**Product: guarded indoor quadcopter with live video**

**Who needs it**
- Search teams and inspectors who fly inside buildings, often in the dark and without satellite positioning.
- Specialist dealers sell it ready to fly. They must be able to replace a guard or propeller with hand tools.

**What it must do**
- Hover for 12 minutes on a 14.4 V battery, at 145 W.
- Lift at least twice its own weight.
- Give the pilot a colour view, set by hand from 25° down to 30° up.
- Hold position by looking forward and down, and give a thermal view of the floor.
- Carry white and infrared light, switched separately.
- Touch a flat wall at 1 m/s from any side and fly on.
- Take a flat 10 g landing with only its landing feet touching the floor.

**Limits**
- Carry case pocket: 260 × 220 mm, 90 mm deep, with propellers and battery fitted.
- Take-off mass: 650 g at most.
- Dry indoor air, 0 to 35 °C.

**Must fit**
- Our autopilot module: 42 × 42 mm, holes 30.5 mm square, 6 W.
- Customers' chargers, by an XT60 connector.
- Control radio at 915 MHz; video at 2.4 and 5.8 GHz.

**Volume and money**
- 400 a year.
- Dealer list price about $4,500.
- First-year tooling: $5,000 for the whole aircraft.

**Who makes it**
- We are a small precision workshop and assemble by hand.
- We cannot work carbon laminate.

## Design

**Four discs in a case pocket**

I size at the brief's limit. 650 g weighs 6.4 N, so each rotor hovers at 1.6 N and must reach 3.2 N. Twelve minutes at 145 W takes 29 Wh, or 36 Wh if I use only 80% of the pack.

Large propellers save power, so the pocket sets their size. With 90 mm propellers on a 125 × 95 mm pattern, the tips pass 5 mm apart fore and aft, and the frame comes to 236 × 206 mm. The next size, 102 mm, with the same gaps needs 95 + 12 + 2 × 61.5 = 230 mm of length, which the pocket does not have. I stay at 90 mm, with five blades.

For energy I take four 18650 cells: 14.4 V × 3 Ah = 43 Wh in about 200 g. A pouch pack at 160 Wh/kg would weigh 225 g for just the 36 Wh. Four cells side by side would lie low but cover part of every disc. Two by two, the pack is 37.5 mm wide and 70 mm long, and the aircraft stands about 80 mm high.

That pack decides which way up the motors go. With propellers above the frame, its corners would pass about 1 mm from the tips at best. So I hang the motors under one plate and keep the top for the pack. The 42 mm autopilot fits below, in the waist between the four discs: its corner lies 50 mm from a rotor axis, and at blade height I keep everything fixed at least 47 mm away.

**Motors and current**

Each motor is a bought 2305 outrunner of 2400 rpm/V, which gives 4 mN·m per ampere. I estimate 1.5 N at 12,400 rpm and 5.3 A, so 21 mN·m against 48 rated. At 12 A a rotor should give 3.5 N, and four give 14 N. The propeller is clamped straight on the bell with no reducer, and two 4 × 9 × 4 mm bearings carry that light thrust easily. Diagonal rotors turn alike, so the torques cancel.

A motor may take 30 A for a moment. The pack is rated at 35 A, so the speed controller holds the sum to 33 A. Its four 40 A bridges cover each motor's peak.

**A plate, posts and a lower ring**

A duct helps only with a very small tip gap, and this guard must be allowed to give. I use open rings instead: the plate above the blades, a light ring below, and fourteen posts 25 mm long between them. The posts are 3.5 mm across. A blow on the lower ring leans them toward the blades, so the rings are centred 2.5 mm outward of the rotors, both sideways and lengthways, and eight posts stand 6 mm from the tips. The four at nose and tail stand only 2 mm away, but there nose cage and tail mount hold them over their full length. The pocket still leaves 7 mm at each end. The lower ring stays 0.2 mm inside the plate's edge and its screw bosses end flush with it, so with the aircraft level a flat wall does not meet the ring before the plate.

Carbon would save about 40 g, but we cannot work it. I take 3 mm aluminium 7075-T6, routed and black anodised. It is hardly stiffer than 6061, but yields at nearly twice the stress, which matters in a crash. Two millimetres would save a third of its roughly 100 g, but would have (2/3)³ = 0.3 of the stiffness and leave 0.85 mm under the countersinks. The diagonal arms are 8 mm wide. At 3.5 N on a 43 mm lever, one arm alone sees 150 N·mm / 12 mm³ = 12.5 MPa.

The aircraft stands on skids under the side rails, with the motor shafts ending 3.5 mm above the floor. In a hard landing the plate sags between the skids, so four runners on the belly cover wait 1.5 mm above the floor. At an estimated 0.2 mm of sag per g they touch at about 7.5 g, before shafts or lenses do. Ring and belly cover are sintered PA12, which takes a knock in any direction. The ring is two identical halves, one turned half round.

**Plastic without moulds**

There are nine different plastic pieces. The tooling money comes to about $560 for each, which buys no mould, so all nine are printed. Nose cage, camera bracket, lamp carrier and strap channel sit beside lamps or power electronics and are ASA. Camera case, aerial holder and tail mount stay cooler and are PETG. Nose cage and tail mount grip their posts with slit 3.4 mm bores and need no screws there.

**Eyes and light**

The pilot's camera tilts on two M2 screws. A 1 mm silicone washer under each head is squeezed to 0.8 mm, and its friction keeps the angle. A servo would add mass and wiring for a setting made by hand. The camera's board turns at 11.9 mm from the pivot and the plate's nose lies at 12.4 mm, so it passes. A buttress stops it at 30° down.

One fisheye camera looks forward over the plate and its twin looks down through the belly, beside the thermal camera. Each lamp has four emitters, white on the left and infrared on the right. The white one makes 3 W in a shallow pocket, so its housing is milled aluminium with fins; plastic would keep the heat in. A driver board on the nose cage holds 0.5 A for each lamp. Its supply plug has five ways and the lamps' sockets four, so pack voltage cannot be plugged into a lamp's socket.

**Leads**

Three wires run under each diagonal arm from motor to speed controller. Controller and autopilot share one stack of four screws on silicone grommets. The battery strap passes above them in a printed channel, so it never pulls on a board. Every data lead enters the autopilot from below, and 1.2 mm walls on the belly cover keep leads away from the blades. The leads of the lamps and the forward fisheye pass the plate through one grommet with a 7 mm bore. The video transmitter uses the plate as its heat sink.

**Putting it together**

Motors go on the plate first, then video transmitter, aerials, strap channel and boards, with the motor wires soldered from below. Upper camera, posts and lamps follow, then nose and tail, which are built on the bench. The data leads are plugged in, and belly cover and guards close the underside. Propellers go on after that, up through the lower rings with 0.7 mm to spare at the nose and tail bosses. So a dealer changes a propeller by one nut and a guard half by seven screws. A motor needs a soldering iron.

**Verdicts**

- Case pocket: met, at 236 × 206 × 80 mm in 260 × 220 × 90 mm.
- Mass: to be weighed. The pieces add up to about 608 g before leads, 100 g of it in the aluminium plate; 650 g should still hold if the leads, and what separate rims, a belly lamp or a wider heat sink would add if needed, stay within the remaining 42 g.
- 12 minutes: to be tested. 43 Wh × 0.8 / 145 W gives 14 minutes, and 13 at the 11 A that I allow for in hover.
- 145 W hover: to be tested, and tight. At about 608 g the shafts take 4 × 0.021 N·m × 1,300 rad/s = 110 W and the electronics about 16 W, which leaves 19 W for losses. At 11 A it would be missed. Would you then accept 11 A × 14.4 V = 158 W, provided a test flight still lasts the 12 minutes?
- Twice its weight: to be tested; 14 N / 6.4 N = 2.2 at the mass limit. All four motors cannot peak together.
- Camera tilt: met, 30° down to 34° up, where you ask for 25° and 30°.
- Forward, downward and thermal views: fitted; position holding in the dark is to be tested. Both lamps face forward, so if the downward fisheye sees too little, the belly needs an infrared lamp, which isn't in the model yet.
- Separate white and infrared light: met; each lamp has its own signal and its own 0.5 A output on the driver.
- Wall at 1 m/s: to be tested. At 650 g the aircraft brings 0.33 J, and the lower ring alone may have to take it. Within a 2 mm gap it would need 160 N on average to stop the aircraft; within the 6 mm that it has, 54 N. A harder blow can still close the gap and stop a rotor. The aircraft would then fall, so the wall test must be passed before release.
- 10 g landing: to be tested. The runners count as landing feet.
- Dry air at 0 to 35 °C: to be tested. The autopilot has no fan and slows down if left running on the ground, and the lamps dim when their boards reach 65 °C. If the autopilot also slows down in hover at 35 °C, it needs a wider heat sink.
- Autopilot, XT60 and radio bands: met. The stack takes the 42 × 42 mm board on its 30.5 mm holes, and the 5 V, 5 A converter covers its 6 W. The pack ends in an XT60 plug, and the bought radios work at 915 MHz and at 2.4 and 5.8 GHz.
- Hand-tool repair: met for propellers and lower guards. The upper guard is the plate itself, and changing it means a rebuild. That misses your need, and I must have your answer before release: may a bent plate come back to us, or must its rims become separate screwed-on pieces, at a cost in mass and stiffness? For those I still have to work out the joints between rim and arms, which the model does not have.
- Price, tooling and 400 a year: not costed. I still need quotes for the pieces and the hours of a first build before release. Printed plastics, one routed plate, identical guard halves and stock motors and propellers serve them.

design.py (build123d, millimetres) builds the pieces and their assembly, and ends with product, the parts list, where each made piece names the folder of its shop programs. Its other words: bodies: what moves as one, the first standing still; joins: how the copies of a body hold; joints: a tree, each at 0 in the pose drawn; holds_by: the pair that keeps a setting, or hand, or load; cables: drawn only; order: each copy with the way it comes from, and how far; show: about six seconds of the product at work; in_place: wound, tied or threaded where it sits; yearly: how many are made in a year; spec: the ratings, loads, sizes and flows of such a product; drives: what moves each axis; balances: it walks, flies, swims or balances. Part 1 of 3:

FILE: design.py
"""A guarded pusher quadcopter. The nose points to -y; left and right are the aircraft's own, so its right is -x."""

import math

from build123d import *


# Rotor pattern and heights
ROTOR_X, ROTOR_Y = 62.5, 47.5
SKID_H, GUARD_T, POST_L, PLATE_T = 6, 3, 25, 3
GUARD_TOP = SKID_H + GUARD_T
PLATE_Z = GUARD_TOP + POST_L
DECK = PLATE_Z + PLATE_T
SIDES = (-1, 1)
CORNERS = [(-1, -1), (1, -1), (1, 1), (-1, 1)]  # rotors 1 to 4: front right, front left, rear left, rear right
ROTORS = [(sx * ROTOR_X, sy * ROTOR_Y) for sx, sy in CORNERS]

# Fasteners
M2, M3 = 2, 3
M2_CLEAR, M3_CLEAR, M2_PRINTED = 2.2, 3.2, 2.3
SINK_D, SINK_DEPTH = 4.5, 1.25  # head of ISO 10642 M2
INSERT_D, INSERT_L = 3, 3  # M2 heat-set insert
LEAD_IN = 0.3

# Main plate
RING_OUT, RING_W, BODY_R = 2.5, 5, 48.8  # the rings' centres lie outward of the rotors; the posts at nose and tail stay BODY_R from the axes
SPOKE_W, SPOKE_ANGLE, ARM_W = 6, 19, 8
ARM_ANGLE = math.degrees(math.atan2(ROTOR_Y, ROTOR_X))
PAD_R, PAD_RELIEF_D, PAD_SLOT_W = 12, 4.6, 1.8
MOTOR_PCD = 16
SPINE_HALF, WAIST_HALF, NOSE_Y = 23.5, 28.5, 64
WINDOW_R, CROTCH_R, CORNER_R = 4, 4.6, 3
SIDE_HOLE, SIDE_HOLE_AT = (7, 8.6, 2), (22, 18.6)
LEAD_Y, LEAD_HOLE, LEAD_BORE, LEAD_RIM, LEAD_LIP = -42, 9, 7, 11.4, 1.5  # grommet that passes the lamp and camera leads with their plugs
SPINE_WINDOWS = [(0, 0, 39, 22.5), (0, -24.5, 37, 9), (0, -56, 27, 7), (14, -43.5, 11, 14), (16.3, 39.5, 6.2, 27)]  # x, y, width, length, under pack and lamps
BODY_POST = (ROTOR_X - BODY_R * math.cos(math.radians(SPOKE_ANGLE)), ROTOR_Y + BODY_R * math.sin(math.radians(SPOKE_ANGLE)))
RING_X, RING_Y = ROTOR_X + RING_OUT, ROTOR_Y + RING_OUT
RINGS = [(sx * RING_X, sy * RING_Y) for sx, sy in CORNERS]
RING_R = math.dist(BODY_POST, (RING_X, RING_Y))
RAIL_X = RING_X + RING_R
SIDE_POSTS = [(RAIL_X, 0)] + [(x, s * y) for s in SIDES for x, y in ((RAIL_X, RING_Y), (RING_X, RING_Y + RING_R), BODY_POST)]
POSTS = [(s * x, y) for s in SIDES for x, y in SIDE_POSTS]
NOSE_POSTS = [(s * BODY_POST[0], -BODY_POST[1]) for s in SIDES]

# Posts and lower guard
POST_D, POST_THREAD_L, POST_DRILL_D, POST_DRILL_L, POST_CHAMFER = 3.5, 6.5, 1.6, 8, 0.2
GUARD_W, GUARD_BOSS_D = 4.6, 6.2
SKID_ROOT, SKID_SOLE, SKID_WALL, SKID_STRUT, SKID_INSET = (4, 43.5), (13, 39.5), 1.6, 2, 1

# Motor: 2305 outrunner; heights from its mounting face toward the propeller
LEG_D, LEG_H, MOTOR_THREAD_L, BASE_WEB_H = 5.4, 4.4, 4, 3
COLUMN_D, COLUMN_H = 11, 13.5
BEARING_BORE, BEARING_D, BEARING_W, BEARING_SPLIT = 4, 9, 4, 5.6  # size 684
BEARING_Z = (2.5, COLUMN_H - BEARING_W)
STATOR_D, STATOR_H, STATOR_Z, TEETH, TOOTH_W, YOKE_D, SHOE_T, SHOE_GAP = 23, 5, 7.2, 12, 1.6, 13, 0.9, 1.3
TURNS = [(7.2, 3.3, 7.6), (8.2, 3.8, 8.2), (9.2, 4.3, 8.4), (10.1, 4.6, 7.8)]  # radius, width, height of each bundle of turns
TURN_T = 1
BELL_D, BELL_Z, BELL_WALL, BELL_SEAM, BELL_RIM, BELL_TOP = 28.2, 6.5, 0.9, 13.6, 15.6, 16.8
SEAT_D, SEAT_Z = 11, 17.5
MAGNETS, MAGNET_T, MAGNET_W, MAGNET_H = 14, 1.4, 4.2, 6
SHAFT_END = 30.5
SLEEVE_D, SLEEVE_Z, SLEEVE_END = 4.2, 2.5, 18

# Propeller, a stock part: 90 mm, five blades; rows are station, trailing and leading edge (y, z of each), thickness
PROP_D, BLADES, HUB_D, HUB_H, HUB_BORE = 90, 5, 11.6, 6.8, 3.05
BLADE_ROWS = [(3.5, -1.4, 2.4, 2.4, 5.6, 1.9), (8, -2.8, 2, 4.6, 6.1, 1.5), (14, -4.3, 1.7, 7.2, 6.9, 1.1), (21, -6, 1.7, 8.8, 7.4, 0.9),
              (28, -8, 1.8, 7, 7.4, 0.7), (36, -11.5, 1.9, 2.2, 6.6, 0.6), (46, -16.2, 2, -4.8, 4.8, 0.4)]
BLADE_CAMBER, BLADE_EDGE = 0.065, 0.2
HUB_BAND, HUB_TAPER = (1.9, 4.8), 0.1
NUT_FLANGE_D, NUT_FLANGE_T = 8, 0.6  # under the hub
PROP_Z = PLATE_Z - SEAT_Z - HUB_H
PROP_ANGLES = (20, 161, 138, 128)
ROTOR_ROOM = PROP_D / 2 + 2  # nothing fixed comes nearer to a rotor's axis

# Nose cage and pilot's camera; the camera's own sizes run along its line of sight
CHEEK_IN, CHEEK_OUT, CHEEK_FRONT, CHEEK_BACK, CHEEK_RISE, CHEEK_EDGE = 10.3, 16, -71, -52.5, 1.5, 0.7
SLEEVE_OUT, SLEEVE_FRONT, SLEEVE_R, SLEEVE_SLIT = 20.7, 68.6, 2.8, 2.2
POST_BORE = POST_D - 0.1
SILL_H, SILL_W, TIE_W = 2.2, 2.4, 6
PIVOT, TILT, TILT_RANGE, PIVOT_HEAD_X, PIVOT_NOTCH = (0, -68, 22.3), 30, [-60, 4], 14.8, 5
FRICTION_D, FRICTION_T, FRICTION_GAP = 4, 1, 0.8  # squeezed silicone washers keep the tilt
CASE_W, CASE_R, CASE_BACK, CASE_CONE, HOOD_D, HOOD_L, HOOD_BORE = 19, 1.6, -6, 6, 13.8, 10, 11.6  # 19 mm micro camera size
CASE_SCREWS, CASE_PILOT, CASE_BOSS_D, CASE_BOSS_X, CASE_RIB, CASE_LUG = 15.8, 1.3, 5.4, CHEEK_IN - 0.2, 4.4, 4.5
CAMERA_BOARD_T, PILOT_GLASS_D, NAV_GLASS_D, PUPIL_D = 1.2, 4.8, 7.3, 2.6

# Upper camera bracket and lamps
NAV_Z, NAV_TIP, NAV_L, NAV_LENS_D, NAV_BOARD_T, NAV_HOLES = 45, -72.5, 18, 10.7, 1, 22.6
NAV_BOARD_Y = NAV_TIP + NAV_L
BARREL_D, SNOUT_D, SNOUT_BORE, EAR_R, EAR_T, FOOT_T, FOOT_R, FOOT_HALF = 15.6, 12.4, 11, 2.8, 3.7, 2, 3.2, 10
BLEND_R = 1.5
LAMP_AT, LAMP_BACK, LAMP_LEAN = (21, 51), -52, 45
LAMP_L, LAMP_W, HOUSING_T, REFLECTOR_T, REFLECTOR_EDGE = 32.4, 14, 10.5, 3.5, 0.3
FIN_SLOTS, FIN_PITCH, FIN_GAP, FIN_DEPTH = 12, 2, 1.1, 6
LAMP_SCREWS, LAMP_BOSS_D, LAMP_BOSS_L, LAMP_BOSS_BORE, LAMP_BOSS_SEAT = 26.6, 3.85, 2.8, 4, 3
LAMP_TAP_L, LAMP_DRILL_L = 4.5, 5.3
LAMP_POCKET = (20.6, 12, 1.7, 2.3)  # length, width, corner, depth
LAMP_NOTCH = (6, 5, 3.6)  # width, length, depth: the lead lies here, under the board
LAMP_BOARD = (20, 11.6, 1.6, 1)
LAMP_PAD_PITCH, LAMP_PAD_Y = 1.3, -4.4  # four solder pads on the board's back
LED_PITCH, LED_HOLE_D, LED_W = (6.1, 4.9), 4.3, 3.45  # 3535 emitters
FLOOD_CONE, SPOT_CONE = (15.2, 118), (8.6, 82)  # mouth and angle
WING_T, WING_R, LEAD_NOTCH, LEAD_NOTCH_X, LEAD_SLIT = 3.4, 2.6, (4.8, 4.2), 12, 1.4

# Battery and strap
CELL_D, CELL_L, WRAP_T, FOAM_T, FOAM_SEEN_D = 18.4, 65, 0.35, 2.15, 27  # 18650 cells
WRAP_SAG_R = 70  # the wrap sinks in between the cells; radius to their axes
PACK_W, PACK_L, PACK_FRONT = 2 * (CELL_D + WRAP_T), CELL_L + 2 * (FOAM_T + WRAP_T), -33
GRIP_PAD, GRIP_SQUEEZE = (24, 8, 2, 1.5), 0.2  # one on each side of the strap, which draws the pack into them
PACK_Y, PACK_Z = PACK_FRONT + PACK_L / 2, DECK + GRIP_PAD[3] - GRIP_SQUEEZE + PACK_W / 2
STRAP_W, STRAP_T, STRAP_Y, STRAP_PILE, PILE_W = 20, 1.2, 1.5, 1.2, 18
BUCKLE_BAR, BUCKLE_IN, BUCKLE_OUT = 2.6, (24, 41), (33.6, 39)
SOCKET_Y, SOCKET_BODY, SOCKET_SCREWS, SOCKET_POLES = 53, (16, 8.4), 21, 7.2  # XT60 panel socket

# Electronics under the spine
STACK = 30.5  # the standard 30.5 mm board pattern
STACK_HOLES = [(sx * STACK / 2, sy * STACK / 2) for sx, sy in CORNERS]
BOARD_T, SPACER_L, GROMMET_LIP, GROMMET_D, GROMMET_HOLE = 1.6, 2, 2, 4.5, 3
STACK_STEP = SPACER_L + 2 * GROMMET_LIP + BOARD_T
STRAP_ROOM, CHANNEL_FLOOR, CHANNEL_RIB = 2 * STRAP_T + STRAP_PILE + 0.6, 1.2, 1.2
CHANNEL_H = STRAP_ROOM + CHANNEL_FLOOR
ESC_Z = PLATE_Z - CHANNEL_H - GROMMET_LIP - BOARD_T
COMPUTER_Z, COMPUTER_W = ESC_Z - STACK_STEP, 42
ESC_W, ESC_TAB, ESC_CORNER = 44, (24, 32), 3  # the tab's width and end
PHASE_X, PHASE_Y, SUPPLY_PAD, SOLDER_PAD_T = 20, (2.1, 6.2, 10.3), (8.5, 26.5), 0.1
OUTLET = (6, 4, 2.9)  # the speed controller's sockets, which open at its edges
LAMP_OUTLET_X, REAR_OUTLET_X = 6, 16.5
CAPACITOR_D, CAPACITOR_L, CAPACITOR_Y, CAPACITOR_LEG_X = 10, 16, 25, SUPPLY_PAD[0] - 1.5
PLUG, PLUG_KEY, PLUG_SOCKET, PLUG_DEPTH = (4.5, 2.3, 3), 0.7, (5.6, 3.4, 2.2), 1.8
FRONT_PLUGS, REAR_PLUGS = [(x, -18.5) for x in (-9, -3, 3, 9)], [(x, 18.5) for x in (-8, 0, 8)]
VIDEO_Y, VIDEO_W, VIDEO_HOLES, VIDEO_DROP, VIDEO_T = 34, 28, 20, 4, 1.2  # the standard 20 mm board pattern
VIDEO_PLUGS, VIDEO_COAX_X = [(s * 10.5, 10.5) for s in SIDES], 12.4
SPREADER_T, HEAT_PAD, HEAT_PAD_GAP = 1, (14, 26, 1), 0.8
DRIVER, DRIVER_Z, DRIVER_SCREW, DRIVER_SOCKET, DRIVER_PLUG_H = (31.2, 14, 1.5, 1.2), 26.8, (12.9, -3.6), (8.4, 3.7), 5.6
THERMAL_Y, THERMAL_W, THERMAL_H, THERMAL_HOLES = -45.5, 11.5, 6, 18
RECEIVER, RECEIVER_Y, RECEIVER_COAX_X = (18, 3.6, 12), 61.5, 5
DIPOLE_L, DIPOLE_D, FEED_W, FEED_L = 56, 2.4, 3.6, 8
MAST_Y, MAST_Z, BOOM_Y, BOOM_W, TIE_SPAN = 76, 33, 88, 8, 7.6  # one dipole stands at the mast, the other lies across the boom's end
CABLE_TIE, CABLE_TIE_HEAD = (2.5, 1), (4.7, 5, 3.6)
BELLY_T, BELLY_HALF, BELLY_END, BELLY_SCREW, BOSS_D = 2, 22.5, 59.6, (13.1, 56), 5.6
FENCE_T, FENCE_Y, FENCE_H = 1.2, (23, 50.5), (11.5, 17)  # walls between leads and blades: front and rear height
RUNNER_X, RUNNER_W, RUNNER_SOLE, RUNNER_ROOT, RUNNER_Z = 9, 3.6, (51.5, 54.5), (42, 57), 1.5
AERIAL_AT, AERIAL_CAP, AERIAL_STEM = (24.2, -50, 27.1), (12, 10), (4.4, 11)
HOLDER_Y, HOLDER_T, HOLDER_SCREWS, HOLDER_EYE, HOLDER_SLIT, PINCH_X = -33, 6, 13, 3.7, 0.8, 18.8
HOLDER_Z = AERIAL_AT[2] + HOLDER_SLIT / 2

BASED = (Align.CENTER, Align.CENTER, Align.MIN)
HUNG = (Align.CENTER, Align.CENTER, Align.MAX)


def polar(r, angle, about=(0, 0)):
    return about[0] + r * math.cos(math.radians(angle)), about[1] + r * math.sin(math.radians(angle))


def corners_of(sketch):
    """The vertices of a sketch at which the outline really turns."""
    turning = []
    for vertex in sketch.vertices():
        ways = [e.tangent_at(t) for e in sketch.edges() for t in (0, 1) if (e.position_at(t) - Vector(vertex)).length < 1e-5]
        if abs(ways[0].dot(ways[1])) < 0.995:
            turning.append(vertex)
    return turning


def turned(points):
    """A solid of revolution about z through points (radius, height)."""
    with BuildPart() as body:
        with BuildSketch(Plane.XZ):
            Polygon(*points, align=None)
        revolve(axis=Axis.Z)
    return body.part


def lead_in(d):
    """The chamfer at the mouth of a bore that runs down from z = 0."""
    Cone(d / 2 - 0.1, d / 2 + LEAD_IN, LEAD_IN + 0.1, align=HUNG, mode=Mode.SUBTRACT)


def pad_holes(sx, sy):
    """The four motor screws; the leads leave between two of them, along the arm."""
    return [(sx * x, sy * y) for x, y in (polar(MOTOR_PCD / 2, ARM_ANGLE + 45 + 90 * k, (ROTOR_X, ROTOR_Y)) for k in range(4))]


MOTOR_SCREWS = [p for corner in CORNERS for p in pad_holes(*corner)]
HOLDER_HOLES = [(s * HOLDER_SCREWS / 2, HOLDER_Y) for s in SIDES]
SOCKET_HOLES = [(s * SOCKET_SCREWS / 2, SOCKET_Y) for s in SIDES]
VIDEO_SCREWS = [(sx * VIDEO_HOLES / 2, VIDEO_Y + sy * VIDEO_HOLES / 2) for sx, sy in CORNERS]
DECK_SCREWS = VIDEO_SCREWS + HOLDER_HOLES + SOCKET_HOLES
SUNK_HOLES = STACK_HOLES + DECK_SCREWS
PLATE_M2_HOLES = POSTS + SUNK_HOLES
BELLY_SCREWS = [(sx * BELLY_SCREW[0], sy * BELLY_SCREW[1]) for sx, sy in CORNERS]
PINCH_SCREWS = [(s * PINCH_X, HOLDER_Y) for s in SIDES]
DOWN_SCREWS = [(s * NAV_HOLES / 2, HOLDER_Y) for s in SIDES]
THERMAL_SCREWS = [(s * THERMAL_HOLES / 2, THERMAL_Y) for s in SIDES]
DRIVER_HOLES = [(s * DRIVER_SCREW[0], DRIVER_SCREW[1]) for s in SIDES]
LEDS = [(sx * LED_PITCH[0] / 2, sy * LED_PITCH[1] / 2) for sx, sy in CORNERS]
DOWN_Z, THERMAL_Z, VIDEO_Z = HOLDER_Z - NAV_BOARD_T, GUARD_TOP - BELLY_T + THERMAL_H, PLATE_Z - VIDEO_DROP - VIDEO_T
DRIVER_PLACE = Pos(0, CHEEK_BACK, DRIVER_Z) * Rot(-90, 0, 0)


# ---------------------------------------------------------------- frame

def plate_outline(grow=0):
    with BuildSketch() as outline:
        with Locations(*RINGS):
            Circle(RING_R + RING_W / 2 + grow)
        Rectangle(2 * (RAIL_X + RING_W / 2 + grow), 2 * RING_Y)
        Rectangle(2 * ROTOR_X, 2 * (NOSE_Y + grow))
        fillet(corners_of(outline), CORNER_R)
    return outline.sketch


def plate_windows():
    """The five openings on one side of the spine."""
    inner = RING_R - RING_W / 2
    with BuildSketch() as struts:
        for s in SIDES:
            with Locations((ROTOR_X, s * ROTOR_Y)):
                Rectangle(2 * (RING_R + RING_W), SPOKE_W, rotation=-s * SPOKE_ANGLE)
            Rectangle(math.hypot(ROTOR_X, ROTOR_Y), ARM_W, rotation=s * ARM_ANGLE, align=(Align.MIN, Align.CENTER))
    with BuildSketch() as room:
        with Locations(*[(RING_X, s * RING_Y) for s in SIDES]):
            Circle(inner)
        Rectangle(RING_X + inner, 2 * RING_Y, align=(Align.MIN, Align.CENTER))
        add(struts.sketch, mode=Mode.SUBTRACT)
        Rectangle(2 * SPINE_HALF, 2 * BODY_POST[1] - SPOKE_W, mode=Mode.SUBTRACT)
        Rectangle(2 * WAIST_HALF, 2 * WAIST_HALF * ROTOR_Y / ROTOR_X, mode=Mode.SUBTRACT)
    openings = room.faces().sort_by(SortBy.AREA)[-5:]
    with BuildSketch() as large:
        add(openings[2:])
        with Locations(*ROTORS):
            Circle(PAD_R, mode=Mode.SUBTRACT)
        fillet(corners_of(large), WINDOW_R)
    with BuildSketch() as small:
        add(openings[:2])
        fillet(small.vertices().group_by(Axis.X)[-1], CROTCH_R)
        fillet(corners_of(small), CORNER_R)
    return large.sketch + small.sketch


def make_main_plate():
    windows = plate_windows()
    outline = plate_outline()
    with BuildPart() as plate:
        with BuildSketch():
            add(outline)
            add(windows, mode=Mode.SUBTRACT)
            add(windows, rotation=180, mode=Mode.SUBTRACT)
            for (sx, sy), centre in zip(CORNERS, ROTORS):
                with Locations(centre):
                    Circle(PAD_RELIEF_D / 2, mode=Mode.SUBTRACT)
                    for turn in (45, 135):
                        Rectangle(MOTOR_PCD, PAD_SLOT_W, rotation=sx * sy * ARM_ANGLE + turn, mode=Mode.SUBTRACT)
            with Locations(*[(s * SIDE_HOLE_AT[0], SIDE_HOLE_AT[1]) for s in SIDES]):
                RectangleRounded(*SIDE_HOLE, mode=Mode.SUBTRACT)
            for x, y, width, length in SPINE_WINDOWS:
                with Locations((0, y)), GridLocations(2 * x, 0, 2 if x else 1, 1):
                    RectangleRounded(width, length, CORNER_R, mode=Mode.SUBTRACT)
            with Locations((0, LEAD_Y)):
                Circle(LEAD_HOLE / 2, mode=Mode.SUBTRACT)
            with Locations((0, SOCKET_Y)):
                RectangleRounded(SOCKET_BODY[0] + 0.4, SOCKET_BODY[1] + 0.4, 1.7, mode=Mode.SUBTRACT)
            with Locations(*MOTOR_SCREWS):
                Circle(M3_CLEAR / 2, mode=Mode.SUBTRACT)
            with Locations(*PLATE_M2_HOLES):
                Circle(M2_CLEAR / 2, mode=Mode.SUBTRACT)
        extrude(amount=PLATE_T)
        with Locations(*[(x, y, PLATE_T) for x, y in SUNK_HOLES]):  # heads lie flush under the pack
            CounterSinkHole(M2_CLEAR / 2, SINK_D / 2, PLATE_T, 90)
    return plate.part


def make_post():
    r, c, half = POST_D / 2, POST_CHAMFER, POST_L / 2
    with BuildPart() as post:
        Cylinder(r, POST_L, align=BASED)
        chamfer(post.edges().filter_by(GeomType.CIRCLE), c)
        for end in (Plane.XY, Plane(origin=(0, 0, 2 * half), z_dir=(0, 0, -1))):
            with Locations(end):
                Cylinder(M2 / 2, POST_THREAD_L, align=BASED, mode=Mode.SUBTRACT)
                Cylinder(POST_DRILL_D / 2, POST_DRILL_L, align=BASED, mode=Mode.SUBTRACT)
    return post.part


def make_guard_half():
    """The left half, in place; the right one is the same, turned half round."""
    (root0, root1), (sole0, sole1) = SKID_ROOT, SKID_SOLE
    ring = [(RAIL_X, RING_Y), (RING_X, RING_Y + RING_R), BODY_POST]
    plate = plate_outline()
    with BuildPart() as guard:
        with BuildSketch(Plane.XY.offset(SKID_H)) as band:
            for s in SIDES:
                with BuildLine(mode=Mode.PRIVATE) as arc:
                    ThreePointArc(*[(x, s * y) for x, y in ring])
                SlotArc(arc.edge(), GUARD_W)
            with Locations((RAIL_X, 0)):
                Rectangle(GUARD_W, 2 * RING_Y)
            with Locations(*SIDE_POSTS):
                Circle(GUARD_BOSS_D / 2)
            fillet(corners_of(band), 8)
            add(plate, mode=Mode.INTERSECT)  # no boss stands proud of the plate, which so meets a wall first
        extrude(amount=GUARD_T)
        with BuildSketch(Plane.YZ.offset(RAIL_X - SKID_INSET)) as skids:
            Polygon((root0, SKID_H), (sole0, 0), (sole1, 0), (root1, SKID_H), align=None)
            fillet(skids.vertices().group_by(Axis.Y)[0], 2)
            middle = (sole0 + sole1) / 2
            for far, near in ((sole0, middle - SKID_STRUT / 2), (sole1 - SKID_WALL, middle + SKID_STRUT / 2)):
                lean = math.copysign(2, near - far)
                Polygon(*sorted([(far, SKID_H), (near, SKID_H)], reverse=True), *sorted([(far + lean, SKID_WALL), (near - lean, SKID_WALL)]), align=None, mode=Mode.SUBTRACT)
            mirror(about=Plane.YZ)
        extrude(amount=GUARD_W / 2, both=True)
        with BuildSketch(Plane.XZ):  # a ledge carries the skids, which stand a little inboard
            rail = RAIL_X - GUARD_W / 2
            Polygon((rail - SKID_INSET, SKID_H), (rail, SKID_H), (rail, SKID_H + 1.4 * SKID_INSET), align=None)
        extrude(amount=root1, both=True)
        with Locations(*[(x, y, GUARD_TOP) for x, y in SIDE_POSTS]):
            Hole(M2_PRINTED / 2)
    return guard.part


# ---------------------------------------------------------------- motor, a bought unit; its leads leave along +x

def make_motor_base():
    with BuildPart() as base:
        with PolarLocations(MOTOR_PCD / 2, 4, 45):
            Cylinder(LEG_D / 2, LEG_H, align=BASED)
        with PolarLocations(MOTOR_PCD / 4, 4, 45):
            Box(MOTOR_PCD / 2, LEG_D - 1.2, BASE_WEB_H, align=BASED)
        Cylinder(COLUMN_D / 2, COLUMN_H, align=BASED)
        with BuildSketch(Plane.YZ.offset(COLUMN_D / 2 - 1)):  # shrink sleeve over the three leads
            with Locations((0, SLEEVE_Z)):
                SlotOverall(SLEEVE_D + 0.8, SLEEVE_D)
        extrude(amount=SLEEVE_END - COLUMN_D / 2 + 1)
        Cylinder(BEARING_D / 2 - 0.6, COLUMN_H, align=BASED, mode=Mode.SUBTRACT)
        Cylinder(BEARING_D / 2, BEARING_Z[0] + BEARING_W, align=BASED, mode=Mode.SUBTRACT)
        with Locations((0, 0, BEARING_Z[1])):
            Cylinder(BEARING_D / 2, BEARING_W, align=BASED, mode=Mode.SUBTRACT)
        with PolarLocations(MOTOR_PCD / 2, 4, 45):
            Cylinder(M3 / 2, MOTOR_THREAD_L, align=BASED, mode=Mode.SUBTRACT)
    return base.part


def make_stator():
    with BuildPart() as stator:
        with BuildSketch(Plane.XY.offset(STATOR_Z)):
            Circle(STATOR_D / 2)
            Circle(STATOR_D / 2 - SHOE_T, mode=Mode.SUBTRACT)
            with PolarLocations(STATOR_D / 2, TEETH, 180 / TEETH):
                Rectangle(3 * SHOE_T, SHOE_GAP, mode=Mode.SUBTRACT)
            Circle(YOKE_D / 2)
            with PolarLocations(0, TEETH):
                Rectangle(STATOR_D / 2 - SHOE_T / 2, TOOTH_W, align=(Align.MIN, Align.CENTER))
            Circle(COLUMN_D / 2, mode=Mode.SUBTRACT)
        extrude(amount=STATOR_H)
    return stator.part


def make_winding():
    middle = STATOR_Z + STATOR_H / 2
    with BuildPart() as coil:
        for radius, width, height in TURNS:
            for step, shrink in ((-TURN_T / 2, 0.8), (-TURN_T / 5, 0), (TURN_T / 5, 0)):
                with BuildSketch(Plane.YZ.offset(radius + step)):
                    with Locations((0, middle)):
                        SlotOverall(height - shrink, width - shrink, rotation=90)
        loft(ruled=True)
        with Locations((0, 0, middle)):
            Box(STATOR_D, TOOTH_W, STATOR_H, mode=Mode.SUBTRACT)
    with BuildPart() as winding:
        with PolarLocations(0, TEETH):
            add(coil.part)
        with BuildSketch(Plane.XY.offset(STATOR_Z - 1.5)):  # the wires that run from coil to coil
            Circle(TURNS[0][0] - 0.05)
            Circle(TURNS[0][0] - 1, mode=Mode.SUBTRACT)
        extrude(amount=1.1)
    return winding.part


def make_bell():
    r, inner = BELL_D / 2, BELL_D / 2 - BELL_WALL
    hub = BEARING_SPLIT / 2 - 0.1
    with BuildPart() as bell:
        with BuildSketch(Plane.XZ):
            Polygon((inner, BELL_Z), (r, BELL_Z), (r, BELL_SEAM - 0.2), (r - 0.2, BELL_SEAM), (r, BELL_SEAM + 0.2), (r, BELL_RIM - 0.6), (r - 0.8, BELL_RIM + 0.3),
                    (SEAT_D / 2 + 2, BELL_TOP), (SEAT_D / 2, BELL_TOP), (SEAT_D / 2, SEAT_Z), (BEARING_BORE / 2, SEAT_Z), (BEARING_BORE / 2, COLUMN_H), (hub, COLUMN_H),
                    (hub, COLUMN_H + 0.6), (SEAT_D / 2, BELL_RIM - 0.6), (inner - 1.5, BELL_RIM - 1.1), (inner, BELL_SEAM), align=None)
        revolve(axis=Axis.Z)
        with BuildSketch(Plane.XY.offset(BELL_SEAM)) as vents:  # six windows between the spokes
            Circle(inner - 1.6)
            Circle(SEAT_D / 2 + 0.8, mode=Mode.SUBTRACT)
            with PolarLocations(r / 2, 6):
                Rectangle(r, 2.2, mode=Mode.SUBTRACT)
            fillet(corners_of(vents), 1)
        extrude(amount=SEAT_Z - BELL_SEAM, mode=Mode.SUBTRACT)
    return bell.part


def make_magnet_ring():
    outer = BELL_D / 2 - BELL_WALL
    with BuildPart() as magnets:
        with BuildSketch(Plane.XY.offset(BELL_Z + 0.2)):
            with PolarLocations(outer, MAGNETS):
                Rectangle(4 * MAGNET_T, MAGNET_W)
            Circle(outer, mode=Mode.INTERSECT)
            Circle(outer - MAGNET_T, mode=Mode.SUBTRACT)
        extrude(amount=MAGNET_H)
        with BuildSketch(Plane.XY.offset(BELL_Z + 0.2 + MAGNET_H)):  # the comb that spaces them
            Circle(outer)
            Circle(outer - MAGNET_T, mode=Mode.SUBTRACT)
        extrude(amount=0.6)
    return magnets.part


def make_motor_shaft():
    # a screw and washer keep it in the bearings; M3 at the propeller
    r, head = BEARING_BORE / 2, BEARING_SPLIT / 2 - 0.1
    return turned([(0, 0.8), (head - 0.8, 0.8), (head, 1.6), (head, BEARING_Z[0]), (r, BEARING_Z[0]), (r, SEAT_Z - 0.3), (M3 / 2, SEAT_Z - 0.3),
                   (M3 / 2, SHAFT_END - 0.3), (M3 / 2 - 0.3, SHAFT_END), (0, SHAFT_END)])


def make_ring(bore, outside, width):
    with BuildPart() as ring:
        Cylinder(outside / 2, width, align=BASED)
        Cylinder(bore / 2, width, align=BASED, mode=Mode.SUBTRACT)
    return ring.part


# ---------------------------------------------------------------- propellers, bought

def camber_point(row, u, lift=0.0):
    """A point of a blade section, u from the trailing edge (0) to the leading edge (1)."""
    x, y0, z0, y1, z1, _ = row
    return Vector(x, y0 + (y1 - y0) * u, z0 + (z1 - z0) * u + BLADE_CAMBER * (y1 - y0) * 4 * u * (1 - u) + lift)


def blade_section(row):
    steps = (0, 0.04, 0.1, 0.25, 0.45, 0.7, 0.88, 0.96, 1)
    swell = (0, 0.62, 0.9, 0.96, 1, 1, 0.92, 0.65, 0)
    upright = []
    for u, f in zip(steps, swell):
        way = (camber_point(row, u + 0.01) - camber_point(row, u)).normalized()
        upright.append((BLADE_EDGE + (row[5] - BLADE_EDGE) * f) / way.Y)
    upper, lower = ([camber_point(row, u, side * t / 2) for u, t in zip(steps, upright)] for side in (1, -1))
    return Wire([Edge.make_spline(upper, parameters=list(steps)), Edge.make_line(upper[-1], lower[-1]),
                 Edge.make_spline(lower, parameters=list(steps)), Edge.make_line(lower[0], upper[0])])


def make_propeller_ccw():
    # a serrated flange nut clamps its solid hub onto the bell's knurled seat
    r, (low, high) = HUB_D / 2, HUB_BAND
    hub = turned([(0, 0), (r - HUB_TAPER, 0), (r, low), (r, high), (r - HUB_TAPER, HUB_H), (0, HUB_H)])
    with BuildPart() as blade:
        loft([Face(blade_section(row)) for row in BLADE_ROWS])
        Cylinder(PROP_D / 2, 3 * HUB_H, rotation=(0, 0, 180), mode=Mode.INTERSECT)
    with BuildPart() as propeller:
        add(hub, rotation=(0, 0, 45))
        with PolarLocations(0, BLADES):
            add(blade.part)
        Cylinder(HUB_BORE / 2, HUB_H, align=BASED, mode=Mode.SUBTRACT)
        with Locations((0, 0, HUB_H)):
            lead_in(HUB_BORE)
    return propeller.part


def make_propeller_cw():
    return mirror(make_propeller_ccw(), about=Plane.XZ)


# ---------------------------------------------------------------- nose

def post_sleeves(end):
    """Plan of the two sleeves that slide onto the nose (-1) or tail (1) posts."""
    with BuildSketch() as sleeves:
        back = BODY_POST[1] - 3.2
        with Locations(*[(s * (SLEEVE_OUT + CHEEK_IN + 2) / 2, end * (SLEEVE_FRONT + back) / 2) for s in SIDES]):
            RectangleRounded(SLEEVE_OUT - CHEEK_IN - 2, SLEEVE_FRONT - back, SLEEVE_R)
    return sleeves.sketch


def sleeve_room(end):
    """Plan of what the sleeves leave free: the posts, and the rotors' room, toward which they are slit."""
    with BuildSketch() as room:
        for s in SIDES:
            with Locations((s * ROTOR_X, end * ROTOR_Y)):
                Circle(ROTOR_ROOM)
            with Locations((s * BODY_POST[0], end * BODY_POST[1])):
                Circle(POST_BORE / 2)
                Rectangle(POST_BORE, SLEEVE_SLIT, rotation=90 - s * 90 - s * end * SPOKE_ANGLE, align=(Align.MIN, Align.CENTER))
    return room.sketch


def make_nose_cage():
    sleeves, room, plate = post_sleeves(-1), sleeve_room(-1), plate_outline(0.2)
    lowest = Pos(*PIVOT) * Rot(90 - TILT - TILT_RANGE[0], 0, 0)
    top, foot = ((lowest * Pos(0, up - CASE_W / 2, CASE_BACK - CAMERA_BOARD_T)).position for up in (2, -0.5))
    with BuildPart() as cage:
        with BuildSketch(Plane.YZ.offset(CHEEK_IN)) as cheek:
            with Locations((CHEEK_FRONT, GUARD_TOP)):
                Rectangle(CHEEK_BACK - CHEEK_FRONT, POST_L + CHEEK_RISE, align=(Align.MIN, Align.MIN))
            fillet(cheek.vertices().group_by(Axis.Y)[-1].sort_by(Axis.X)[0], 2.5)
        extrude(amount=CHEEK_OUT - CHEEK_IN)
        chamfer([e for e in cage.edges() if e.bounding_box().size.X < 0.1 and e.center().Z > GUARD_TOP + 1 and e.center().Y < CHEEK_BACK - 1], CHEEK_EDGE)
        mirror(about=Plane.YZ)
        with BuildSketch(Plane.XY.offset(GUARD_TOP)) as plan:  # the sleeves, blended into the cheeks
            add(sleeves)
            with Locations(*[(s * (CHEEK_OUT - 1), -SLEEVE_FRONT) for s in SIDES]):
                Rectangle(2, 2 * (-CHEEK_FRONT - SLEEVE_FRONT - CHEEK_EDGE) - 0.4)
            fillet([v for v in corners_of(plan) if abs(abs(v.X) - CHEEK_OUT) < 0.01 and abs(v.Y + SLEEVE_FRONT) < 0.01], 1)
        extrude(amount=POST_L)
        with Locations((0, CHEEK_FRONT + SILL_W / 2, GUARD_TOP)):
            Box(2 * (CHEEK_IN + CHEEK_EDGE), SILL_W, SILL_H, align=BASED)
        with Locations((0, CHEEK_BACK - TIE_W / 2, GUARD_TOP)):  # rear tie
            Box(2 * (CHEEK_IN + CHEEK_EDGE), TIE_W, 2 * SILL_H, align=BASED)
        with BuildSketch(Plane.YZ):  # the camera's board meets this buttress at its lowest tilt
            Polygon((top.Y, top.Z), (foot.Y, foot.Z), (foot.Y, GUARD_TOP), (CHEEK_BACK, GUARD_TOP), (CHEEK_BACK, foot.Z), (foot.Y + 0.5, top.Z + 1), align=None)
        extrude(amount=3, both=True)
        with BuildSketch(Plane.XY.offset(GUARD_TOP)):  # two arms carry the thermal camera
            with Locations(*THERMAL_SCREWS):
                Circle(BOSS_D / 2)
                Rectangle(BOSS_D, THERMAL_Y - CHEEK_BACK + 1, align=(Align.CENTER, Align.MAX))
        extrude(amount=THERMAL_Z - GUARD_TOP)
        with BuildSketch(Plane.XY.offset(GUARD_TOP)):
            add(room)
        extrude(amount=POST_L + CHEEK_RISE, mode=Mode.SUBTRACT)
        with BuildSketch(Plane.XY.offset(PLATE_Z)):
            add(plate)
        extrude(amount=CHEEK_RISE, mode=Mode.SUBTRACT)
        for s in SIDES:
            with Locations(Plane(origin=(s * (PIVOT_HEAD_X - FRICTION_GAP), *PIVOT[1:]), z_dir=(s, 0, 0))):
                Cylinder(FRICTION_D / 2 + 0.1, 10, align=BASED, mode=Mode.SUBTRACT)
                Cylinder(M2_PRINTED / 2, 10, mode=Mode.SUBTRACT)
            with Locations((s * (CHEEK_OUT + 4), PIVOT[1] - 1, PIVOT[2])):  # way for the key
                Box(8, 6.2, PIVOT_NOTCH, mode=Mode.SUBTRACT)
        with Locations(*[(x, y, PLATE_Z) for x, y in NOSE_POSTS]):
            lead_in(POST_BORE)
        with Locations(*[(x, y, GUARD_TOP) for x, y in BELLY_SCREWS if y < 0]):
            Cylinder(INSERT_D / 2, INSERT_L + 2, align=BASED, mode=Mode.SUBTRACT)
        with Locations(*[(x, y, THERMAL_Z) for x, y in THERMAL_SCREWS], *[DRIVER_PLACE * Pos(x, y) for x, y in DRIVER_HOLES]):
            Cylinder(INSERT_D / 2, INSERT_L + 1, align=HUNG, mode=Mode.SUBTRACT)
    return cage.part


def make_camera_case():
    """Looks along +z; it tilts about x."""
    with BuildPart() as case:
        with BuildSketch(Plane.XY.offset(CASE_BACK)):
            RectangleRounded(CASE_W, CASE_W, CASE_R)
        extrude(amount=-CASE_BACK)
        with BuildSketch():
            RectangleRounded(CASE_W, CASE_W, CASE_R)
        with BuildSketch(Plane.XY.offset(CASE_CONE)):
            RectangleRounded(HOOD_D + 0.4, HOOD_D + 0.4, HOOD_D / 2 - 0.4)
        loft()
        Cylinder(HOOD_D / 2, HOOD_L, align=BASED)
        chamfer(case.edges().group_by(Axis.Z)[-1], 0.3)
        Cylinder(CASE_BOSS_D / 2, 2 * CASE_BOSS_X, rotation=(0, 90, 0))
        Box(2 * CASE_BOSS_X, CASE_RIB, -CASE_BACK, align=HUNG)  # ribs behind the pivot bosses
        with BuildSketch(Plane.XZ):  # lugs run from the bosses to the hood
            Trapezoid(2 * CASE_BOSS_X - 0.4, CASE_LUG, 75, align=(Align.CENTER, Align.MIN))
        extrude(amount=CASE_RIB / 2, both=True)
        with Locations((0, 0, CASE_BACK)):
            Cylinder(HOOD_BORE / 2, HOOD_L - CASE_BACK, align=BASED, mode=Mode.SUBTRACT)
        with Locations(Plane(origin=(0, 0, CASE_BACK), z_dir=(0, 0, -1))):
            lead_in(HOOD_BORE)
        with GridLocations(CASE_SCREWS, CASE_SCREWS, 2, 2):
            Cylinder(CASE_PILOT / 2, -2 * CASE_BACK, mode=Mode.SUBTRACT)
            with Locations((0, 0, -0.6)):
                Cylinder(2, CASE_CONE, align=BASED, mode=Mode.SUBTRACT)
        for s in SIDES:
            with Locations(Plane(origin=(s * CASE_BOSS_X, 0, 0), z_dir=(s, 0, 0))):
                Cylinder(INSERT_D / 2, INSERT_L + 0.8, align=HUNG, mode=Mode.SUBTRACT)
    return case.part


def make_pilot_camera():
    with BuildPart() as camera:
        with BuildSketch(Plane.XY.offset(CASE_BACK)):
            RectangleRounded(CASE_W, CASE_W, CASE_R)
            with GridLocations(CASE_SCREWS, CASE_SCREWS, 2, 2):
                Circle(0.9, mode=Mode.SUBTRACT)
        extrude(amount=-CAMERA_BOARD_T)
        with Locations((0, 0, CASE_BACK)):
            Cylinder(HOOD_BORE / 2 - 0.15, HOOD_L - CASE_BACK - 1.2, align=BASED)
        with Locations((0, 0, HOOD_L - 1.2)):
            Cylinder(PILOT_GLASS_D / 2, 1, align=HUNG, mode=Mode.SUBTRACT)
        with Locations((3, 3, CASE_BACK - CAMERA_BOARD_T)):  # socket
            Box(6, 3, 1.6, align=HUNG)
    return camera.part


def make_lens(d, rise):
    with BuildPart() as lens:
        with BuildSketch(Plane.XZ):
            with BuildLine():
                Polyline((0, rise), (0, -1), (d / 2, -1), (d / 2, 0))
                TangentArc((0, rise), (d / 2, 0), tangent=(1, 0))
            make_face()
        revolve(axis=Axis.Z)
        with BuildSketch(Plane.XY.offset(rise)):  # the ring round the pupil
            Circle(PUPIL_D / 2 + 0.15)
            Circle(PUPIL_D / 2, mode=Mode.SUBTRACT)
        extrude(amount=-rise / 2, mode=Mode.SUBTRACT)
    return lens.part


def camera_ears():
    with BuildSketch() as ears:
        SlotCenterToCenter(NAV_HOLES, 2 * EAR_R)
        Circle(NAV_LENS_D / 2 + 0.8)
        fillet(corners_of(ears), 3)
    return ears.sketch


def make_navigation_camera():
    """Looks along +z from the face of its board."""
    ears = camera_ears()
    with BuildPart() as camera:
        with BuildSketch():
            add(ears)
            with GridLocations(NAV_HOLES, 0, 2, 1):
                Circle(M2_CLEAR / 2, mode=Mode.SUBTRACT)
        extrude(amount=-NAV_BOARD_T)
        Cylinder(NAV_LENS_D / 2, NAV_L, align=BASED)
        chamfer(camera.edges().group_by(Axis.Z)[-1], 0.4)
        with Locations((0, 0, NAV_L)):
            Cylinder(NAV_GLASS_D / 2, 1, align=HUNG, mode=Mode.SUBTRACT)
        with Locations((0, 0, -NAV_BOARD_T)):  # socket
            Box(6, 3, 1.5, align=HUNG)
    return camera.part


def make_camera_bracket():
    rear = Plane.XZ.offset(-NAV_BOARD_Y)
    with BuildPart() as bracket:
        with BuildSketch(Plane.XY.offset(DECK)) as foot:
            with Locations((0, (NAV_BOARD_Y - NOSE_Y) / 2)):
                Rectangle(2 * BODY_POST[0], NOSE_Y + NAV_BOARD_Y)
            with Locations(*NOSE_POSTS):
                Circle(FOOT_R)
            fillet([v for v in corners_of(foot) if v.Y < NAV_BOARD_Y - 1], 2)
            with Locations(*NOSE_POSTS):
                Circle(M2_PRINTED / 2, mode=Mode.SUBTRACT)
        extrude(amount=FOOT_T)
        with BuildSketch(rear) as pedestal:  # blended into the foot
            with Locations((0, NAV_Z)):
                Circle(BARREL_D / 2)
            Polygon((-FOOT_HALF, DECK), (FOOT_HALF, DECK), (FOOT_HALF, DECK + FOOT_T), (BARREL_D / 2 - 0.4, NAV_Z + 2), (0.4 - BARREL_D / 2, NAV_Z + 2), (-FOOT_HALF, DECK + FOOT_T), align=None)
            with Locations((0, DECK + FOOT_T / 2)):
                Rectangle(2 * (FOOT_HALF + BLEND_R), FOOT_T)
            fillet([v for v in corners_of(pedestal) if abs(abs(v.X) - FOOT_HALF) < 0.01], BLEND_R)
        extrude(amount=NOSE_Y + NAV_BOARD_Y)
        with BuildSketch(rear) as ears:  # blended into the barrel
            with Locations((0, NAV_Z)):
                SlotCenterToCenter(NAV_HOLES, 2 * EAR_R)
                Circle(BARREL_D / 2)
            fillet(corners_of(ears), 2 * BLEND_R)
        extrude(amount=EAR_T)
        with Locations(Plane(origin=(0, -NOSE_Y, NAV_Z), x_dir=(0, 0, -1), z_dir=(0, -1, 0))):
            Cone(BARREL_D / 2 - 0.2, SNOUT_D / 2, -NAV_TIP - NOSE_Y, align=BASED)
        with BuildSketch(rear):
            with Locations((0, NAV_Z)):
                Circle(SNOUT_BORE / 2)
                with GridLocations(NAV_HOLES, 0, 2, 1):
                    Circle(M2_PRINTED / 2)
        extrude(amount=NAV_L, mode=Mode.SUBTRACT)
        with Locations(Plane(origin=(0, NAV_BOARD_Y, NAV_Z), z_dir=(0, 1, 0))):
            lead_in(SNOUT_BORE)
    return bracket.part


def lamp_point(side, along, across=0):
    """Where a point of a lamp's face lies, as x and z."""
    c, s = math.cos(math.radians(LAMP_LEAN)), math.sin(math.radians(LAMP_LEAN))
    return side * (LAMP_AT[0] + along * c + across * s), LAMP_AT[1] - along * s + across * c


def make_lamp_carrier():
    back = Plane.XZ.offset(-LAMP_BACK - WING_T)
    top = NAV_Z + BARREL_D / 2
    with BuildPart() as carrier:
        with BuildSketch(back):
            Polygon((0, DECK), (BODY_POST[0], DECK), lamp_point(1, LAMP_SCREWS / 4), lamp_point(1, -LAMP_SCREWS / 2), (BARREL_D / 2 - 1, top), (0, top), align=None)
            with Locations(lamp_point(1, 0)):
                SlotCenterToCenter(LAMP_SCREWS, 2 * WING_R, rotation=-LAMP_LEAN)
            mirror(about=Plane.YZ)
        extrude(amount=WING_T)
        with BuildSketch(back):  # seat of the camera's board
            with Locations((0, NAV_Z)):
                SlotCenterToCenter(NAV_HOLES, 2 * EAR_R)
                Circle(BARREL_D / 2 - 0.4)
        extrude(amount=LAMP_BACK + WING_T - NAV_BOARD_Y - NAV_BOARD_T)
        with BuildSketch(back):
            with Locations(*[lamp_point(s, e * LAMP_SCREWS / 2) for s in SIDES for e in SIDES]):
                Circle(M2_PRINTED / 2)
            with Locations((0, NAV_Z)):
                RectangleRounded(8, 5, 1)
                with GridLocations(NAV_HOLES, 0, 2, 1):
                    Circle(INSERT_D / 2)
            with Locations(*[(s * LEAD_NOTCH_X, DECK) for s in SIDES]):  # the lamps' leads lie here
                RectangleRounded(LEAD_NOTCH[0], 2 * LEAD_NOTCH[1], 1.2)
            with Locations(*[(s * BODY_POST[0], DECK) for s in SIDES]):  # they slip in from the side, with their plugs on
                Rectangle(LEAD_NOTCH[0], 2 * LEAD_SLIT)
        extrude(amount=10, mode=Mode.SUBTRACT)
    return carrier.part

def make_lamp_housing():
    """Shines along +z; its fins stand on z = 0."""
    length, width, corner, depth = LAMP_POCKET
    with BuildPart() as housing:
        with BuildSketch():
            SlotOverall(LAMP_L, LAMP_W)
        extrude(amount=HOUSING_T)
        with GridLocations(FIN_PITCH, 0, FIN_SLOTS, 1):
            Box(FIN_GAP, LAMP_W + 2, FIN_DEPTH, align=BASED, mode=Mode.SUBTRACT)
        with BuildSketch(Plane.XY.offset(HOUSING_T)):
            RectangleRounded(length, width, corner)
        extrude(amount=-depth, mode=Mode.SUBTRACT)
        with BuildSketch(Plane.XY.offset(HOUSING_T)):
            with Locations((0, -LAMP_W / 2)):
                RectangleRounded(LAMP_NOTCH[0], 2 * LAMP_NOTCH[1], corner)
        extrude(amount=-LAMP_NOTCH[2], mode=Mode.SUBTRACT)
        with Locations((0, 0, HOUSING_T)):
            with GridLocations(LAMP_SCREWS, 0, 2, 1):
                CounterBoreHole(M2_CLEAR / 2, LAMP_BOSS_BORE / 2, LAMP_BOSS_SEAT)
                lead_in(LAMP_BOSS_BORE)
    return housing.part


def cone_depth(mouth, angle):
    return mouth / 2 / math.tan(math.radians(angle / 2))


def make_reflector():
    """Its back lies on z = 0; two bosses locate it in the housing."""
    with BuildPart() as reflector:
        with BuildSketch():
            SlotOverall(LAMP_L, LAMP_W)
        extrude(amount=REFLECTOR_T)
        chamfer(reflector.edges().group_by(Axis.Z)[-1], REFLECTOR_EDGE)
        with GridLocations(LAMP_SCREWS, 0, 2, 1):
            Cylinder(LAMP_BOSS_D / 2, LAMP_BOSS_L, align=HUNG)
            with Locations((0, 0, -LAMP_BOSS_L)):
                Cylinder(M2 / 2, LAMP_TAP_L, align=BASED, mode=Mode.SUBTRACT)
                Cylinder(POST_DRILL_D / 2, LAMP_DRILL_L, align=BASED, mode=Mode.SUBTRACT)
        for x, y in LEDS:
            mouth, angle = SPOT_CONE if y > 0 else FLOOD_CONE
            with Locations((x, y, REFLECTOR_T)):
                CounterSinkHole(LED_HOLE_D / 2, mouth / 2, REFLECTOR_T + 2, angle)
    return reflector.part


def make_lamp_board():
    with BuildPart() as board:
        with BuildSketch():
            RectangleRounded(*LAMP_BOARD[:3])
        extrude(amount=LAMP_BOARD[3])
    return board.part


def make_emitter():
    with BuildPart() as emitter:
        Box(LED_W, LED_W, 0.7, align=BASED)
        with Locations((0, 0, 0.7)):
            Sphere(1.6, arc_size1=0, align=BASED)
    return emitter.part


# ---------------------------------------------------------------- battery and strap

def pack_section(r):
    """The outline round the four cells, r from their axes."""
    c = CELL_D / 2
    lean = math.degrees(math.asin(c / WRAP_SAG_R))
    with BuildSketch() as section:
        with BuildLine():
            for turn in range(0, 360, 90):
                cell, following = (polar(c * math.sqrt(2), turn + a) for a in (45, 135))
                RadiusArc(polar(r, turn - lean, cell), polar(r, turn + 90 + lean, cell), -r)
                RadiusArc(polar(r, turn + 90 + lean, cell), polar(r, turn + 90 - lean, following), WRAP_SAG_R - r)
        make_face()
    return section.sketch


def make_pack_wrap():
    """The shrink sleeve, along z about the pack's middle."""
    inside, outside = pack_section(CELL_D / 2), pack_section(CELL_D / 2 + WRAP_T)
    with BuildPart() as room:
        extrude(inside, amount=PACK_L / 2 - WRAP_T, both=True)
        fillet(room.edges().filter_by(Plane.XY), FOAM_T)
    with BuildPart() as wrap:
        extrude(outside, amount=PACK_L / 2, both=True)
        fillet(wrap.edges().filter_by(Plane.XY), FOAM_T + WRAP_T)
        add(room.part, mode=Mode.SUBTRACT)
        with BuildSketch():
            RectangleRounded(FOAM_SEEN_D, FOAM_SEEN_D + 0.6, FOAM_SEEN_D / 2 - 1.5)
        extrude(amount=PACK_L, both=True, mode=Mode.SUBTRACT)
    return wrap.part


def make_pack_foam():
    section = pack_section(CELL_D / 2 - FOAM_T)
    with BuildPart() as foam:
        extrude(section, amount=FOAM_T)
    return foam.part


def make_pack_cells():
    """Four cells in series, welded together by nickel strips."""
    r, half = CELL_D / 2 - 0.02, CELL_L / 2 - 0.2
    cell = turned([(0, -half), (r - 0.4, -half), (r, 0.5 - half), (r, half - 1.7), (r - 0.4, half - 1.2), (3.3, half - 1.2), (3.3, half), (0, half)])
    with BuildPart() as cells:
        for sx, sy in CORNERS:
            with Locations((sx * CELL_D / 2, sy * CELL_D / 2)):
                add(cell, rotation=(90 - 90 * sx * sy, 0, 0))
        with Locations(*[(s * CELL_D / 2, 0, half) for s in SIDES]):
            Box(6, CELL_D + 4, 0.2, align=BASED)
        with Locations((0, -CELL_D / 2, -half)):
            Box(CELL_D + 4, 6, 0.2, align=HUNG)
    return cells.part


def make_battery_pad():
    with BuildPart() as pad:
        with BuildSketch():
            RectangleRounded(*GRIP_PAD[:3])
        extrude(amount=GRIP_PAD[3])
    return pad.part


def belt(wheels, thickness):
    """The side view of a band that runs over wheels (x, z, radius to its middle); a positive radius turns it left."""
    ways = []
    for (x0, z0, r0), (x1, z1, r1) in zip(wheels, wheels[1:]):
        ways.append(math.degrees(math.atan2(z1 - z0, x1 - x0) - math.asin((r1 - r0) / math.hypot(x1 - x0, z1 - z0))))
    with BuildSketch() as band:
        with BuildLine():
            ends = []
            for side in (thickness / 2, -thickness / 2):
                runs = [[polar(r + side, way - 90, (x, z)) for x, z, r in pair] for way, pair in zip(ways, zip(wheels, wheels[1:]))]
                for run, following, way in zip(runs, runs[1:] + [None], ways):
                    Line(*run)
                    if following:
                        TangentArc(run[1], following[0], tangent=polar(1, way))
                ends.append((runs[0][0], runs[-1][1]))
            Line(ends[0][0], ends[1][0])
            Line(ends[0][1], ends[1][1])
        make_face()
    return band.sketch


def make_strap():
    """Sewn to the buckle's inner bar, it runs over the pack and under the spine, through the buckle, and back onto its own hooks."""
    t, shoulder = STRAP_T, PACK_Z + CELL_D / 2
    pack, eye = CELL_D / 2 + WRAP_T + t / 2, BUCKLE_BAR / 2 + t / 2
    edge, lap = WAIST_HALF - 0.3, t + STRAP_PILE
    inner = [(BUCKLE_IN[0] - 0.3, BUCKLE_IN[1] + eye, 0), (CELL_D / 2, shoulder, pack), (-CELL_D / 2, shoulder, pack),
             *[(x, z, 0.45 + t / 2) for x, z in ((-edge, DECK - 0.3), (-edge, PLATE_Z + 0.3), (edge, PLATE_Z + 0.3))]]
    outer = [(x, z, -r - lap) for x, z, r in inner[:1:-1]] + [(CELL_D / 2 - 6, shoulder - 30, -pack - lap - 30.3), (PACK_W / 2 + 0.4, shoulder + pack + 1.6, 0)]
    profile = belt(inner + [(*BUCKLE_OUT, 0)], t), belt([(BUCKLE_OUT[0] + eye * math.sqrt(0.5), BUCKLE_OUT[1] - eye * math.sqrt(0.5), 0)] + outer, t)
    pile = belt([(x, z, r + lap / 2) for x, z, r in inner[1:]], STRAP_PILE + t / 2)
    with BuildPart() as strap:
        with BuildSketch(Plane.XZ):
            add(profile[0])
            add(profile[1])
            with Locations(BUCKLE_IN, BUCKLE_OUT):
                Circle(BUCKLE_BAR / 2 + t)
                Circle(BUCKLE_BAR / 2, mode=Mode.SUBTRACT)
        extrude(amount=STRAP_W / 2, both=True)
        with BuildSketch(Plane.XZ):  # hooks and loops between the two layers
            add(pile)
        extrude(amount=PILE_W / 2, both=True)
    return strap.part


def make_buckle():
    span = math.dist(BUCKLE_IN, BUCKLE_OUT)
    with BuildPart() as buckle:
        with BuildSketch():
            with Locations((span / 2, 0)):
                RectangleRounded(span + BUCKLE_BAR, STRAP_W + 1.5 + 2 * BUCKLE_BAR, BUCKLE_BAR + 0.6)
                RectangleRounded(span - BUCKLE_BAR, STRAP_W + 1.5, 0.6, mode=Mode.SUBTRACT)
        extrude(amount=BUCKLE_BAR / 2, both=True)
        fillet(buckle.edges().filter_by(Plane.XY), BUCKLE_BAR / 2 - 0.04)
    return buckle.part


def make_battery_socket():
    """XT60 panel socket; its flange lies under z = 0."""
    with BuildPart() as socket:
        with BuildSketch():
            SlotCenterToCenter(SOCKET_SCREWS, 6)
            RectangleRounded(*SOCKET_BODY, 1.6)
            with GridLocations(SOCKET_SCREWS, 0, 2, 1):
                Circle(M2 / 2, mode=Mode.SUBTRACT)
        extrude(amount=-3.5)
        with BuildSketch():
            RectangleRounded(*SOCKET_BODY, 1.6)
            RectangleRounded(SOCKET_BODY[0] - 2, SOCKET_BODY[1] - 2, 1, mode=Mode.SUBTRACT)
        extrude(amount=8)
        with GridLocations(SOCKET_POLES, 0, 2, 1):
            Cylinder(1.75, 7, align=BASED)
            Cylinder(2.1, 7.5, align=HUNG)
    return socket.part


def make_battery_plug():
    """XT60 plug on the pack's leads."""
    with BuildPart() as plug:
        with BuildSketch():
            RectangleRounded(SOCKET_BODY[0] - 2.1, SOCKET_BODY[1] - 2.1, 1)
            with GridLocations(SOCKET_POLES, 0, 2, 1):
                Circle(1.75, mode=Mode.SUBTRACT)
        extrude(amount=8)
        with BuildSketch(Plane.XY.offset(8)):
            RectangleRounded(*SOCKET_BODY, 1.6)
        extrude(amount=9)
    return plug.part


# ---------------------------------------------------------------- electronics bay

def make_speed_controller():
    """A bought four-in-one unit; its solder pads and sockets face down."""
    (tab_w, tab_end), edge = ESC_TAB, ESC_W / 2
    with BuildPart() as unit:
        with BuildSketch():
            RectangleRounded(ESC_W, ESC_W, ESC_CORNER)
            with Locations((0, tab_end)):
                RectangleRounded(tab_w, tab_end, ESC_CORNER, align=(Align.CENTER, Align.MAX))
            with Locations(*STACK_HOLES):
                Circle(GROMMET_HOLE / 2, mode=Mode.SUBTRACT)
        extrude(amount=BOARD_T)
        with Locations(*[(sx * (PHASE_X - 4.5), sy * y, BOARD_T / 2) for sx, sy in CORNERS for y in PHASE_Y]):
            Box(3.3, 3.3, BOARD_T + 2)  # a switch on each face for every motor wire
        with Locations((0, 0, BOARD_T)):
            with GridLocations(5, 4, 4, 7):
                Box(3.2, 1.6, 1.2, align=BASED)  # bank of ceramic capacitors
        with GridLocations(10, 13, 2, 2):
            Box(5, 5, 0.9, align=HUNG)  # processors
        with Locations(*[(sx * PHASE_X, sy * y) for sx, sy in CORNERS for y in PHASE_Y]):
            Box(3.2, 2.8, SOLDER_PAD_T, align=HUNG)
        with Locations(*[(s * SUPPLY_PAD[0], SUPPLY_PAD[1]) for s in SIDES]):
            Box(5, 7, SOLDER_PAD_T, align=HUNG)
        with Locations((LAMP_OUTLET_X, OUTLET[1] / 2 - edge), *[(s * REAR_OUTLET_X, edge - OUTLET[1] / 2) for s in SIDES]):
            Box(*OUTLET, align=HUNG)
    return unit.part


def make_capacitor():
    """Lies along +y under z = 0; its legs are bent apart, and up onto the supply pads."""
    r = CAPACITOR_D / 2
    with BuildPart() as can:
        with Locations(Plane(origin=(0, 0, -r), z_dir=(0, 1, 0))):
            Cylinder(r, CAPACITOR_L, align=BASED)
        fillet(can.edges().filter_by(GeomType.CIRCLE), 0.5)
        with Locations(*[(s * r / 2, 0, -r) for s in SIDES]):
            Box(0.6, 1.8, 0.6, align=(Align.CENTER, Align.MAX, Align.CENTER))
        with Locations(*[(s * (r / 2 + CAPACITOR_LEG_X) / 2, -1.5, -r) for s in SIDES]):
            Box(CAPACITOR_LEG_X - r / 2 + 0.6, 0.6, 0.6)
        with Locations(*[(s * CAPACITOR_LEG_X, -1.5, -r) for s in SIDES]):
            Box(0.6, 0.6, r - SOLDER_PAD_T, align=BASED)
    return can.part


def make_strap_channel():
    """The strap slides through it between two ribs, clear of the boards. Its inserts take the stack screws, which are drawn tight on the plate first."""
    boss, way = BOSS_D + 0.8, STRAP_W + 0.6
    with BuildPart() as channel:
        with BuildSketch():
            with Locations((0, STRAP_Y)):
                RectangleRounded(ESC_W, way + 2 * CHANNEL_RIB, CHANNEL_RIB)
            with GridLocations(STACK, 0, 2, 1):
                SlotCenterToCenter(STACK, boss, rotation=90)
        extrude(amount=CHANNEL_FLOOR)
        with BuildSketch():
            with GridLocations(STACK, 0, 2, 1):
                SlotCenterToCenter(STACK, boss, rotation=90)
            with Locations((0, STRAP_Y)):
                Rectangle(STACK, way + 2 * CHANNEL_RIB)
                Rectangle(ESC_W, way, mode=Mode.SUBTRACT)
        extrude(amount=CHANNEL_H)
        chamfer(channel.edges().filter_by(Axis.Y).filter_by_position(Axis.Z, CHANNEL_FLOOR - 0.01, CHANNEL_FLOOR + 0.01).sort_by(SortBy.LENGTH)[-2:], CHANNEL_FLOOR / 3)
        with Locations(*[(x, y, CHANNEL_H) for x, y in STACK_HOLES]):
            Hole(INSERT_D / 2)
    return channel.part


def make_lamp_driver():
    with BuildPart() as board:
        with BuildSketch():
            RectangleRounded(*DRIVER[:3])
            with Locations(*DRIVER_HOLES):
                Circle(M2_CLEAR / 2, mode=Mode.SUBTRACT)
        extrude(amount=DRIVER[3])
    return board.part


def plug_section(grow=0.0):
    """One clipped corner is the key."""
    x, y = PLUG[0] / 2 + grow, PLUG[1] / 2 + grow
    Polygon((-x, -y), (x, -y), (x, y - PLUG_KEY), (x - PLUG_KEY, y), (-x, y), align=None)


def make_plug():
    with BuildPart() as plug:
        with BuildSketch():
            plug_section()
        extrude(amount=-PLUG[2])
        chamfer(plug.edges().group_by(Axis.Z)[-1], LEAD_IN)
    return plug.part


def plug_sockets(places):
    """Sockets under z = 0, open downward."""
    with BuildPart() as sockets:
        with Locations(*places):
            Box(*PLUG_SOCKET, align=HUNG)
        with BuildSketch(Plane.XY.offset(-PLUG_SOCKET[2])):
            with Locations(*places):
                plug_section(-0.02)
        extrude(amount=PLUG_DEPTH, mode=Mode.SUBTRACT)
    return sockets.part


def make_computer():
    """Every lead plugs in from below, where the belly cover comes off."""
    sockets = plug_sockets(FRONT_PLUGS + REAR_PLUGS)
    with BuildPart() as computer:
        with BuildSketch():
            RectangleRounded(COMPUTER_W, COMPUTER_W, 3)
            with Locations(*STACK_HOLES):
                Circle(GROMMET_HOLE / 2, mode=Mode.SUBTRACT)
        extrude(amount=BOARD_T)
        with Locations((0, 0, BOARD_T)):
            with Locations((-4, 3)):
                Box(11.5, 13, 1, align=BASED)  # flash memory
            with Locations((7, 6), (7, 0), (7, -6)):
                Box(3, 2.5, 0.9, align=BASED)  # two inertial sensors and the barometer
            with Locations((COMPUTER_W / 2 - 3.6, 0)):
                Box(7.2, 9, 3.2, align=BASED)  # USB-C
        Box(15, 15, 1.2, align=HUNG)  # processor
        add(sockets)
    return computer.part


def make_heat_sink(length, width, height, fins):
    with BuildPart() as sink:
        Box(length, width, 1, align=BASED)
        with GridLocations((length - 0.8) / (fins - 1), 0, fins, 1):
            Box(0.8, width, height, align=BASED)
    return sink.part
